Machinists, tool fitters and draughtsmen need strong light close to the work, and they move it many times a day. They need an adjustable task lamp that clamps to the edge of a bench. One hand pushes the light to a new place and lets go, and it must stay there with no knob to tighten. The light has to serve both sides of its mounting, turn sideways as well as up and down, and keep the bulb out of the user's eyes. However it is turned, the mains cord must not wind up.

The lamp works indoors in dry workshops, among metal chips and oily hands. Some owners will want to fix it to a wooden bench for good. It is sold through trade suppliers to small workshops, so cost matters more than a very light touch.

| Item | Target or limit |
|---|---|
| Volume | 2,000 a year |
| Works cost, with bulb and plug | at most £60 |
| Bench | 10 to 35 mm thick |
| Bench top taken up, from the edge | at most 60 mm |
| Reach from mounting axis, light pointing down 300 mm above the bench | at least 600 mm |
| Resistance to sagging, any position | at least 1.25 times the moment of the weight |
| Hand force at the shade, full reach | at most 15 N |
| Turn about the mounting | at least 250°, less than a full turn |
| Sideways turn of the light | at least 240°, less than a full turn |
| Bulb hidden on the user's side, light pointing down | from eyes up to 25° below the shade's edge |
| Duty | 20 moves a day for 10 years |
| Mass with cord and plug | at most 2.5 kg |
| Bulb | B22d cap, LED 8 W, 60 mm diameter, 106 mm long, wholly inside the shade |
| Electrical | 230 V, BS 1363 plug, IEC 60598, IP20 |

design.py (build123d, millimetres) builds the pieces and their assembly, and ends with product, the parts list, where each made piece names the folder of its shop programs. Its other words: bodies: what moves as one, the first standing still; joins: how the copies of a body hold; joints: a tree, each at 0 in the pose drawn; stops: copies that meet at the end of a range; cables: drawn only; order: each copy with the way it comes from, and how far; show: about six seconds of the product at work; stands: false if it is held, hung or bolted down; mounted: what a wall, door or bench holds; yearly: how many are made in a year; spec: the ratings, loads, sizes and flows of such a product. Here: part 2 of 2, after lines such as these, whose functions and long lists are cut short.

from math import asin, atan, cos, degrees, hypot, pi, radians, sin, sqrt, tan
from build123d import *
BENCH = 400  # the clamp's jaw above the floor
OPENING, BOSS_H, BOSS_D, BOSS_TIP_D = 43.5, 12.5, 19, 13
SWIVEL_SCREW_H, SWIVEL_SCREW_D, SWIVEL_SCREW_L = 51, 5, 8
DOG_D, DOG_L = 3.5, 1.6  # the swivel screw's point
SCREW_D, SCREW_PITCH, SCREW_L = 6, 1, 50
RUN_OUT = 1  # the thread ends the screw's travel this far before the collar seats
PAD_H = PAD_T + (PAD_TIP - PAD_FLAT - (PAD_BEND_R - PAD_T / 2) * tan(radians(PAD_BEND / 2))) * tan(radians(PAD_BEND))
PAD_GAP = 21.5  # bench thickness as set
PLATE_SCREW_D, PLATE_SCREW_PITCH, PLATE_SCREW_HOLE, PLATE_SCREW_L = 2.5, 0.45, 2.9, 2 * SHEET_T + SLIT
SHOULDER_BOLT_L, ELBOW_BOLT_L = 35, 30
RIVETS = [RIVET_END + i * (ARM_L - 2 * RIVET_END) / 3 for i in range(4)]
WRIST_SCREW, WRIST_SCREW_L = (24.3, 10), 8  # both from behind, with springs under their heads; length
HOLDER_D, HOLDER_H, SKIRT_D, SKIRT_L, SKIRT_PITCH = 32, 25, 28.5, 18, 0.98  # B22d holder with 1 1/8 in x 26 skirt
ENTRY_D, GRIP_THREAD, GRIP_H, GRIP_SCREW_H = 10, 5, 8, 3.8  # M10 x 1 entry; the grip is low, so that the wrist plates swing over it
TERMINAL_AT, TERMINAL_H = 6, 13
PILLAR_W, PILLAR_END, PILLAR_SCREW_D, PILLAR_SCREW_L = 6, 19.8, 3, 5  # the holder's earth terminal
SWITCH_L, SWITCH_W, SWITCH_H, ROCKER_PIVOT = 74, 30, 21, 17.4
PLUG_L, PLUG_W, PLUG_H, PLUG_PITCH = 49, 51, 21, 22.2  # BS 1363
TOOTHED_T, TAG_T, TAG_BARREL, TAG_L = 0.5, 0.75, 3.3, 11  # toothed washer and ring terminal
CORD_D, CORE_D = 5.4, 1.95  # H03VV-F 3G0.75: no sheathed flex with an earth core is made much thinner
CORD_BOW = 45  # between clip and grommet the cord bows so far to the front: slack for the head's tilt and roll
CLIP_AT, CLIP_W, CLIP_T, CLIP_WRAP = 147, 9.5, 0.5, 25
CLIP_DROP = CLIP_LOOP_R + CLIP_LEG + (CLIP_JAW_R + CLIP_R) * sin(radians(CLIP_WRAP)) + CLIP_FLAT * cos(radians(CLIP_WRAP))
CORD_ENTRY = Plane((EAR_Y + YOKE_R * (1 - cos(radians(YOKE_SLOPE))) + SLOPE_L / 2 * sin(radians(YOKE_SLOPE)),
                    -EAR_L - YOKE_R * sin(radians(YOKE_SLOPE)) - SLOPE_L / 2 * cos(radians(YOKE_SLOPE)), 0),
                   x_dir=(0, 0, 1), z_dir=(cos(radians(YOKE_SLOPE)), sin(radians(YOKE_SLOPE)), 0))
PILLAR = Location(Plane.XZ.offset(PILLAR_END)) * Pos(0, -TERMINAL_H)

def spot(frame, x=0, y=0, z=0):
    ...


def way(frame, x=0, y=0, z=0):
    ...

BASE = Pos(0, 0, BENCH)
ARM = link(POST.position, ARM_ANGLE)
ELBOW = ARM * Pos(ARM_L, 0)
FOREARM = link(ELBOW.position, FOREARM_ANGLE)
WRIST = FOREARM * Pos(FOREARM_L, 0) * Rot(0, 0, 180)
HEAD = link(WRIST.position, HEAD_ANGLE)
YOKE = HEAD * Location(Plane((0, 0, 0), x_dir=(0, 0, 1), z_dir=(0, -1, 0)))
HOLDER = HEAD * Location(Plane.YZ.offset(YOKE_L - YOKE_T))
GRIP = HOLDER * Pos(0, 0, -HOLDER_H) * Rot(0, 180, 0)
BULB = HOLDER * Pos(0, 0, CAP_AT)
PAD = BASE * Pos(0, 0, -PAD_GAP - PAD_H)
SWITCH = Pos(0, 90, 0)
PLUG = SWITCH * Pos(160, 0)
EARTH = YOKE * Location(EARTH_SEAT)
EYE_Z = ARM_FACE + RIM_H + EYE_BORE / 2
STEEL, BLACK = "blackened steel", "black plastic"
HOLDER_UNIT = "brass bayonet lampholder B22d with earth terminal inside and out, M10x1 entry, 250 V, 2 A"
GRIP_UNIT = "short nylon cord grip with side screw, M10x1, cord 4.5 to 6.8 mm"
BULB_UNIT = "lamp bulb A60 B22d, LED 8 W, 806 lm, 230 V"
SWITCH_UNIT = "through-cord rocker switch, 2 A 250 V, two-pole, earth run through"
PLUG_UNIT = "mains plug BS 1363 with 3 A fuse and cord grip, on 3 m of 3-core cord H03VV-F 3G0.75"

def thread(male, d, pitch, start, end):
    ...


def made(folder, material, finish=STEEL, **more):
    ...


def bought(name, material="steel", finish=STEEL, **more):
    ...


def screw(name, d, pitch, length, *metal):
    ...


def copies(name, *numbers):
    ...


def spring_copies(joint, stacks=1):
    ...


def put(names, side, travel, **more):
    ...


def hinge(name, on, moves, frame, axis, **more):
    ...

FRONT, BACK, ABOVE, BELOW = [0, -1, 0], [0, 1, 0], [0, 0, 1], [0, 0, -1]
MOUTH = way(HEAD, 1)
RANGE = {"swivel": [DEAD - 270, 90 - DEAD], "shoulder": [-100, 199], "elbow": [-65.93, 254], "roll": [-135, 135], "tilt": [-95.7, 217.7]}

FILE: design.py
product = {
    "name": "Clamp-on machinist's lamp",
    "yearly": 2000,
    "pieces": {
        "Clamp body": made("clamp_body", "ductile iron", threads=[thread(False, SCREW_D, SCREW_PITCH, [0, 0, -OPENING], [0, 0, -OPENING - BOSS_H])]),

        "Thumbscrew": made("thumbscrew", "structural steel S355", set=True, threads=[thread(True, SCREW_D, SCREW_PITCH, [0, 0, 0], [0, 0, 2 - SCREW_L])]),
        "Pad": made("pad", "mild steel S235"),
        "Spindle": made("spindle", "free-cutting steel 11SMnPb30"),
        # Post and wrist plates are pressed from the cold-forming grade S355MC (EN 10149-2), which bears their tight root radius
        "Post plate": made("post_plate", "structural steel S355"),
        "Shoulder disc": made("shoulder_disc", "structural steel S355"),
        "Arm bar": made("arm_bar", "structural steel S355"),
        "Spacer": made("spacer", "free-cutting steel 11SMnPb30"),
        "Shoulder washer": made("shoulder_washer", "leather", "black leather"),
        "Elbow washer": made("elbow_washer", "leather", "black leather"),
        "Wrist washer": made("wrist_washer", "leather", "black leather"),
        "Cord eye": made("cord_eye", "stainless steel 304", "stainless steel", set=True),
        "Elbow lug": made("elbow_lug", "cast steel"),
        "Forearm": made("forearm", "structural steel S355"),
        "Cord clip": made("cord_clip", "spring steel", flexible=True),
        "Wrist plate": made("wrist_plate", "structural steel S355"),
        "Wrist stop plate": made("wrist_stop_plate", "structural steel S355"),
        "Wrist sleeve": made("wrist_sleeve", "free-cutting steel 11SMnPb30"),
        "Yoke": made("yoke", "mild steel S235"),
        "Shade": made("shade", "steel DC01", "#322c28 paint", inside="white paint", set=True),  # stove enamel
        "Rim wire": made("rim_wire", "mild steel S235", "zinc steel"),
        "Thrust washer": bought("ISO7089 M5", "brass", "brass"),
        "Swivel screw": screw("slotted cheese head screw M5x8 with dog point, 8.8, with locking patch", SWIVEL_SCREW_D, 0.8, SWIVEL_SCREW_L - DOG_L),  # keeps the spindle in, and sets its drag
        "Swivel stop": bought("hardened dowel pin 3 m6 x 6, steel, ISO 8734", finish="steel"),
        "Plate screw": screw("slotted round head screw M2.5x6, with locking patch", PLATE_SCREW_D, PLATE_SCREW_PITCH, PLATE_SCREW_L),
        "Wrist screw": screw("slotted round head screw M2.5x8, with locking patch", PLATE_SCREW_D, PLATE_SCREW_PITCH, WRIST_SCREW_L),
        "Shoulder bolt": screw("slotted pan head screw ISO 1580 M6x35", 6, 1, SHOULDER_BOLT_L),
        "Elbow bolt": screw("slotted round head screw DIN 86 M5x30", 5, 0.8, ELBOW_BOLT_L),
        "Shoulder nut": {"bought": "ISO7040 M6", "finish": STEEL},
        "Elbow nut": {"bought": "ISO7040 M5", "finish": STEEL},
        "Shoulder spring": bought("disc spring 18 x 6.2 x 0.7, 1.25 high, 553 N", "spring steel 51CrV4", flexible=True),
        "Elbow spring": bought("disc spring 15 x 5.2 x 0.5, 1 high, 278 N", "spring steel 51CrV4", flexible=True),
        "Roll spring": bought("disc spring 8 x 3.2 x 0.5, 0.7 high, 357 N", "spring steel 51CrV4", flexible=True),
        "Wrist spring": bought("disc spring DIN 2093 C, 16 x 8.2 x 0.4, 154 N", "spring steel 51CrV4", flexible=True),
        "Shim": bought("shim ring 8 x 14 x 1, steel, DIN 988"),
        "Backing washer": bought("shim ring 6 x 12 x 1, steel, DIN 988"),
        "Packing washer": bought("penny washer 6.4 x 30 x 1, steel"),
        "Stop pin": bought("slotted spring pin ISO 8752 2 x 8, heavy duty, 2.82 kN", "spring steel"),  # 2.4 across before it is driven in
        "Post pin": bought("slotted spring pin ISO 8752 3 x 16, heavy duty, 6.32 kN", "spring steel"),
        "Arm rivet": bought("tubular rivet 6 x 0.5 x 22 with rolled rim 10.5, copper", "copper", "copper", set=True),
        "Wrist rivet": bought("tubular rivet 6 x 0.5 x 20 with rolled rim 10.5, copper", "copper", "copper", set=True),
        "Grommet": bought("rubber grommet for a 10 mm hole, 10 x 7, 2 mm panel", "rubber", "black rubber"),
        "Earth screw": screw("slotted pan head screw ISO 1580 M4x10", 4, 0.7, 10),
        "Toothed washer": bought("toothed lock washer DIN 6797 A 4.3", "spring steel", "zinc steel"),
        "Shade lock washer": bought("toothed lock washer 29 x 37 x 0.5", "spring steel", "zinc steel"),
        "Earth terminal": bought("bare crimp ring terminal M4, 0.5-1.5 mm2", "copper, tinned", "tin"),
        "Earth nut": {"bought": "ISO10511 M4", "finish": STEEL},
        "Lampholder shell": bought(HOLDER_UNIT, "brass", STEEL, grams=40, threads=[
            thread(False, ENTRY_D, 1, [0, 0, -HOLDER_H], [0, 0, GRIP_THREAD - HOLDER_H]), thread(True, SKIRT_D, SKIRT_PITCH, [0, 0, SKIRT_L], [0, 0, 0]),
            thread(False, PILLAR_SCREW_D, 0.5, spot(PILLAR), spot(PILLAR, z=-PILLAR_SCREW_L - 1))]),
        "Terminal screw": screw("slotted cheese head screw ISO 1207 M3x5, brass", PILLAR_SCREW_D, 0.5, PILLAR_SCREW_L, "brass", "brass"),
        "Lampholder insert": bought(HOLDER_UNIT, "ceramic", "white", grams=13),
        "Lampholder contact": bought(HOLDER_UNIT, "brass", "brass"),
        "Shade ring": bought("brass shade ring B22, 1 1/8 in x 26", "brass", "brass", grams=8, threads=[thread(False, SKIRT_D, SKIRT_PITCH, [0, 0, 0], [0, 0, 7])]),
        "Cord grip": bought(GRIP_UNIT, "pa6", BLACK, threads=[
            thread(True, ENTRY_D, 1, [0, 0, 0], [0, 0, -GRIP_THREAD]), thread(False, 4, 0.7, [6.25, 0, GRIP_SCREW_H], [3.5, 0, GRIP_SCREW_H])]),
        "Cord grip screw": bought(GRIP_UNIT, "pa6", BLACK, threads=[thread(True, 4, 0.7, [6.5, 0, GRIP_SCREW_H], [3.5, 0, GRIP_SCREW_H])]),
        "Bulb cap": bought(BULB_UNIT, "brass, nickel-plated", "nickel", grams=6),
        "Bulb housing": bought(BULB_UNIT, "pbt over aluminium", "white plastic", grams=18),
        "Bulb globe": bought(BULB_UNIT, "pc", "opal white", grams=12),
        "Cord switch": bought(SWITCH_UNIT, "pc", BLACK, grams=20),
        "Switch rocker": bought(SWITCH_UNIT, "pc", BLACK, grams=2),
        "Plug": bought(PLUG_UNIT, "pvc", BLACK, grams=133),  # weighed with its cord
        "Plug contacts": bought(PLUG_UNIT, "brass, nickel plated", "nickel", grams=7),
    },
    "bodies": {
        "base": ["Clamp body-1"],
        "thumbscrew": ["Thumbscrew-1"],
        "pad": ["Pad-1"],
        "post": ["Spindle-1", "Swivel stop-1", "Packing washer-1", "Post pin-1", *copies("Post plate", 1, 2), *copies("Plate screw", 1, 2, 3, 4)],
        "arm": [*copies("Spacer", 1, 2, 3, 4), *copies("Arm rivet", 1, 2, 3, 4), *copies("Cord eye", 1, 2, 3), "Shoulder bolt-1", "Shoulder nut-1", "Elbow bolt-1", "Elbow nut-1",
                *spring_copies("Shoulder"), *spring_copies("Elbow"),
                *[c for n in ("Arm bar", "Shoulder disc", "Shoulder washer", "Elbow washer") for c in copies(n, 1, 2)]],
        "forearm": ["Elbow lug-1", "Forearm-1", "Stop pin-1", "Cord clip-1"],
        "wrist": ["Shim-1", "Wrist plate-1", "Wrist stop plate-1", *copies("Wrist screw", 1, 2), *spring_copies("Roll", 2)],
        "head": ["Yoke-1", *copies("Wrist washer", 1, 2), *spring_copies("Wrist"), "Wrist sleeve-1", "Backing washer-1", "Wrist rivet-1", "Grommet-1", "Shade-1", "Rim wire-1", "Shade ring-1",
                 "Earth screw-1", "Toothed washer-1", "Earth terminal-1", "Earth nut-1", "Shade lock washer-1", "Lampholder shell-1", "Terminal screw-1", "Lampholder insert-1",
                 *copies("Lampholder contact", 1, 2), "Cord grip-1", "Cord grip screw-1", "Bulb cap-1", "Bulb housing-1", "Bulb globe-1"],
        "rocker": ["Switch rocker-1"],
    },
    "joins": [
        ["Post plate-1", "Spindle-1", "clamp"], ["Post plate-2", "Spindle-1", "clamp"], ["Swivel stop-1", "Spindle-1", "press"], ["Post pin-1", "Spindle-1", "press"],
        ["Shoulder disc-1", "Arm bar-1", "weld"], ["Shoulder disc-2", "Arm bar-2", "weld"],  # spot welds
        *[[rivet, bar, "stake"] for rivet in copies("Arm rivet", 1, 2, 3, 4) for bar in copies("Arm bar", 1, 2)],
        *[[f"Cord eye-{n}", f"Arm rivet-{n + 1}", "linked"] for n in (1, 2, 3)],  # the legs pass through the rivet and are spread like a split pin's
        ["Forearm-1", "Elbow lug-1", "solder"],  # silver braze, by torch
        ["Stop pin-1", "Forearm-1", "press"], ["Cord clip-1", "Forearm-1", "clamp"],
        ["Wrist rivet-1", "Yoke-1", "stake"], ["Grommet-1", "Yoke-1", "snap"],
        ["Shade-1", "Rim wire-1", "crimp"],  # the rim is rolled over the wire
    ],

    "joints": [
        {"name": "clamp", "type": "screw", "on": "base", "moves": "thumbscrew", "at": spot(PAD), "axis": ABOVE, "pitch": SCREW_PITCH,
         "range": [360 * (PAD_GAP + PAD_H - OPENING) / SCREW_PITCH, 360 * (SCREW_L - RUN_OUT + PAD_GAP + PAD_H - OPENING - BOSS_H) / SCREW_PITCH]},
        hinge("pad", "thumbscrew", "pad", PAD, ABOVE),
        hinge("swivel", "base", "post", BASE * Pos(0, 0, SWIVEL_SCREW_H), ABOVE, range=RANGE["swivel"], holds_by=["Swivel screw-1", "Spindle-1"]),
        hinge("shoulder", "post", "arm", ARM, FRONT, range=RANGE["shoulder"], holds_by=["Shoulder washer-1", "Post plate-1"]),
        hinge("elbow", "arm", "forearm", ELBOW, FRONT, range=RANGE["elbow"], holds_by=["Elbow washer-1", "Elbow lug-1"]),
        hinge("roll", "forearm", "wrist", WRIST * Pos(WRIST_SCREW[0], 0), way(FOREARM, 1), range=RANGE["roll"], holds_by=["Wrist plate-1", "Forearm-1"]),
        hinge("tilt", "wrist", "head", HEAD, FRONT, range=RANGE["tilt"], holds_by=["Wrist washer-1", "Wrist plate-1"]),
        hinge("switch", "base", "rocker", SWITCH * Pos(0, 0, ROCKER_PIVOT), BACK, range=[0, 16]),
    ],
    "stops": [
        *[{"joint": joint, "at": end, "between": pair} for joint, pair in (
            ("swivel", ["Swivel stop-1", "Swivel screw-1"]), ("shoulder", ["Arm bar-1", "Post plate-1"]),
            ("roll", ["Stop pin-1", "Wrist stop plate-1"]), ("tilt", ["Shade-1", "Forearm-1"])) for end in RANGE[joint]],
        {"joint": "elbow", "at": RANGE["elbow"][0], "between": ["Shade-1", "Arm bar-1"]},
        {"joint": "elbow", "at": RANGE["elbow"][1], "between": ["Forearm-1", "Spacer-4"]},
    ],

    "cables": [
        {"d": CORD_D, "finish": "black rubber", "through": [
            ["base", spot(SWITCH, 9 - SWITCH_L / 2, 0, SWITCH_H / 2), [-1, 0, 0]],
            ["base", [-96, 50, BENCH - 245], [-0.15, -0.15, 1]],
            ["base", [-148, 35, BENCH - 150], [-0.55, 0, 0.85]],
            ["base", [-185, 30, BENCH - 90], [0, 0, 1]],
            ["base", [-130, 30, BENCH - 25], [0.6, 0, 0.8]],
            ["base", [-89, 28, BENCH + 52], [0.35, 0, 0.95]],
            ["post", [-54, 25, BENCH + 160], [0.4, 0, 0.9]],
            ["arm", spot(ARM, -10, 21, -20), way(ARM, 1, 0, 0.15)],
            ["arm", spot(ARM, 88, 20, 8), way(ARM, 1, -0.1, 0.2)],
            ["arm", spot(ARM, 128, 8, EYE_Z), way(ARM, 1, -0.3)],
            *[["arm", spot(ARM, x, 0, EYE_Z), way(ARM, 1)] for x in RIVETS[1:]],
            ["arm", spot(ELBOW, -26, -15, EYE_Z), way(ARM, 1, -0.9)],
            ["forearm", spot(FOREARM, 62, -13, 7), way(FOREARM, 1, 0.06, -0.1)],
            ["forearm", spot(FOREARM, CLIP_AT, (CORD_D + CLIP_T) / 2 - CLIP_DROP), way(FOREARM, 1)],
            ["forearm", spot(FOREARM, 220, -8, 0.8 * CORD_BOW), way(FOREARM, 1, 0, 0.6)],
            ["forearm", spot(FOREARM, 272, -8, CORD_BOW), way(FOREARM, 1, 0, -0.2)],
            ["wrist", spot(WRIST, 21, 9.5, 0.8 * CORD_BOW), way(WRIST, -1, 0.1, -0.8)],
            ["head", spot(YOKE * Location(CORD_ENTRY)), way(YOKE * Location(CORD_ENTRY), z=-1)],
            ["head", spot(YOKE, 9.2, -28), way(YOKE, -0.2, -1)],
            ["head", spot(GRIP, z=GRIP_H), way(YOKE, -0.2, -1)],
            ["head", spot(GRIP, z=-GRIP_THREAD), MOUTH]]},
        {"d": CORD_D, "finish": "black rubber", "through": [["base", spot(PLUG, 9 - PLUG_L / 2, 0, PLUG_H / 2), [-1, 0, 0]], ["base", spot(SWITCH, SWITCH_L / 2 - 9, 0, SWITCH_H / 2), [-1, 0, 0]]]},
        *[{"d": CORE_D, "finish": colour, "through": [["head", spot(GRIP, z=-GRIP_THREAD), MOUTH], ["head", spot(HOLDER, x, y, z), MOUTH]]}
          for colour, x, y, z in (("brown plastic", TERMINAL_AT, 0, -TERMINAL_H), ("blue plastic", -TERMINAL_AT, 0, -TERMINAL_H), ("green and yellow plastic", 0, -10, -TERMINAL_H - PILLAR_W / 2))],
        # A bonding lead earths the yoke. Arm, post and clamp meet only the sheathed cord, and need no earth.
        {"d": CORE_D, "finish": "green and yellow plastic", "through": [
            ["head", spot(EARTH, TAG_L - 3, 0, TOOTHED_T + TAG_BARREL / 2), MOUTH], ["head", spot(HOLDER, 0, -HOLDER_D / 2 - 2.3, -TERMINAL_H - PILLAR_W / 2), MOUTH]]},
    ],
    "order": [
        {"put": ["Clamp body-1"]},
        put("Thumbscrew-1", BELOW, 40),
        {"put": ["Pad-1"], "path": [[0, 0, 5], [0, -50, 0]]},
        put("Thrust washer-1", ABOVE, 50),
        {"group": "post", "steps": [
            {"put": ["Spindle-1"]}, put("Swivel stop-1", BACK, 10), put("Post plate-2", BACK, 15), put("Packing washer-1", FRONT, 15), put("Post plate-1", FRONT, 15),
            put(copies("Plate screw", 1, 2), FRONT, 10), put(copies("Plate screw", 3, 4), BACK, 10), put("Post pin-1", FRONT, 20)]},
        put("@post", ABOVE, 50),
        put("Swivel screw-1", [-1, 0, 0], 12),
        {"group": "front bar", "steps": [{"put": ["Arm bar-1"]}, put("Shoulder disc-1", BACK, 10)]},
        {"group": "arm", "steps": [
            {"put": ["Arm bar-2"]}, put("Shoulder disc-2", FRONT, 10), put(copies("Spacer", 1, 2, 3, 4), FRONT, 10),
            put("@front bar", FRONT, 10), put(copies("Arm rivet", 1, 2, 3, 4), FRONT, 25), put(copies("Cord eye", 1, 2, 3), FRONT, 30),
            put(copies("Shoulder washer", 1, 2), way(ARM, -1), 40)]},
        put("@arm", way(ARM, 1), 60),
        put("Shoulder bolt-1", FRONT, 35), *[put(c, BACK, 20) for c in spring_copies("Shoulder")], put("Shoulder nut-1", BACK, 20),
        {"group": "forearm", "steps": [
            {"put": ["Forearm-1"]}, put("Elbow lug-1", way(FOREARM, -1), 15), put("Stop pin-1", FRONT, 15),
            put("Wrist stop plate-1", BACK, 15), put("Shim-1", FRONT, 10), put("Wrist plate-1", FRONT, 15),
            *[put(c, BACK, 10) for c in spring_copies("Roll", 2)], put(copies("Wrist screw", 1, 2), BACK, 12),
            put("Wrist washer-1", FRONT, 10), put("Wrist washer-2", BACK, 10), put("Yoke-1", way(FOREARM, 1), 60),
            put("Wrist sleeve-1", BACK, 20), *[put(c, BACK, 10) for c in spring_copies("Wrist")], put("Backing washer-1", BACK, 10), put("Wrist rivet-1", FRONT, 25),
            put("Elbow washer-1", FRONT, 10), put("Elbow washer-2", BACK, 10)]},
        put("@forearm", way(FOREARM, 1), 40),
        put("Elbow bolt-1", FRONT, 35), *[put(c, BACK, 15) for c in spring_copies("Elbow")], put("Elbow nut-1", BACK, 15),
        put("Grommet-1", way(YOKE * Location(CORD_ENTRY), z=1), 15),
        {"put": ["Lampholder shell-1", "Lampholder insert-1", *copies("Lampholder contact", 1, 2)], "path": [way(HEAD, -SKIRT_L - 1), way(HEAD, 0, 50)]},
        put(["Terminal screw-1", "Earth screw-1"], BACK, 15),
        *[{"put": [c], "path": [[0, -lift, 0], way(HEAD, 0, 30)]} for c, lift in (("Toothed washer-1", 8.3), ("Earth terminal-1", 7.8), ("Earth nut-1", 7))],
        {"put": ["Cord grip-1", "Cord grip screw-1"], "path": [way(HEAD, -GRIP_THREAD - 1), way(HEAD, 0, 40)]},
        {"group": "shade", "steps": [{"put": ["Rim wire-1"]}, put("Shade-1", MOUTH, 150)]},
        put("@shade", MOUTH, 25), put("Shade lock washer-1", MOUTH, 160), put("Shade ring-1", MOUTH, 160),
        put(["Bulb cap-1", "Bulb housing-1", "Bulb globe-1"], MOUTH, 160, turn={"at": spot(BULB), "axis": MOUTH, "angle": 30}),
        put("Cord clip-1", way(FOREARM, 0, -1), 20),
        put(["Cord switch-1", "Switch rocker-1"], FRONT, 40), put(["Plug-1", "Plug contacts-1"], FRONT, 50),
    ],
    "show": [
        {"move": {"clamp": 360, "pad": -360}, "seconds": 0.6}, {"move": {"switch": 16}, "seconds": 0.3}, {"light": True, "seconds": 0.4},
        {"move": {"shoulder": 30, "elbow": 25, "tilt": -20}, "seconds": 1.5},
        {"move": {"swivel": -50, "roll": 45}, "seconds": 1.3},
        {"move": {"shoulder": -15, "elbow": 30, "tilt": 20, "roll": -30}, "seconds": 1.5},
        {"move": {"swivel": 0, "shoulder": 0, "elbow": 0, "tilt": 0, "roll": 0}, "seconds": 1.3},
    ],
    "stands": False,
    "mounted": ["Clamp body-1"],
    "spec": {"volts": 230, "watts": 8, "ip": 20, "grams": 2030},
}
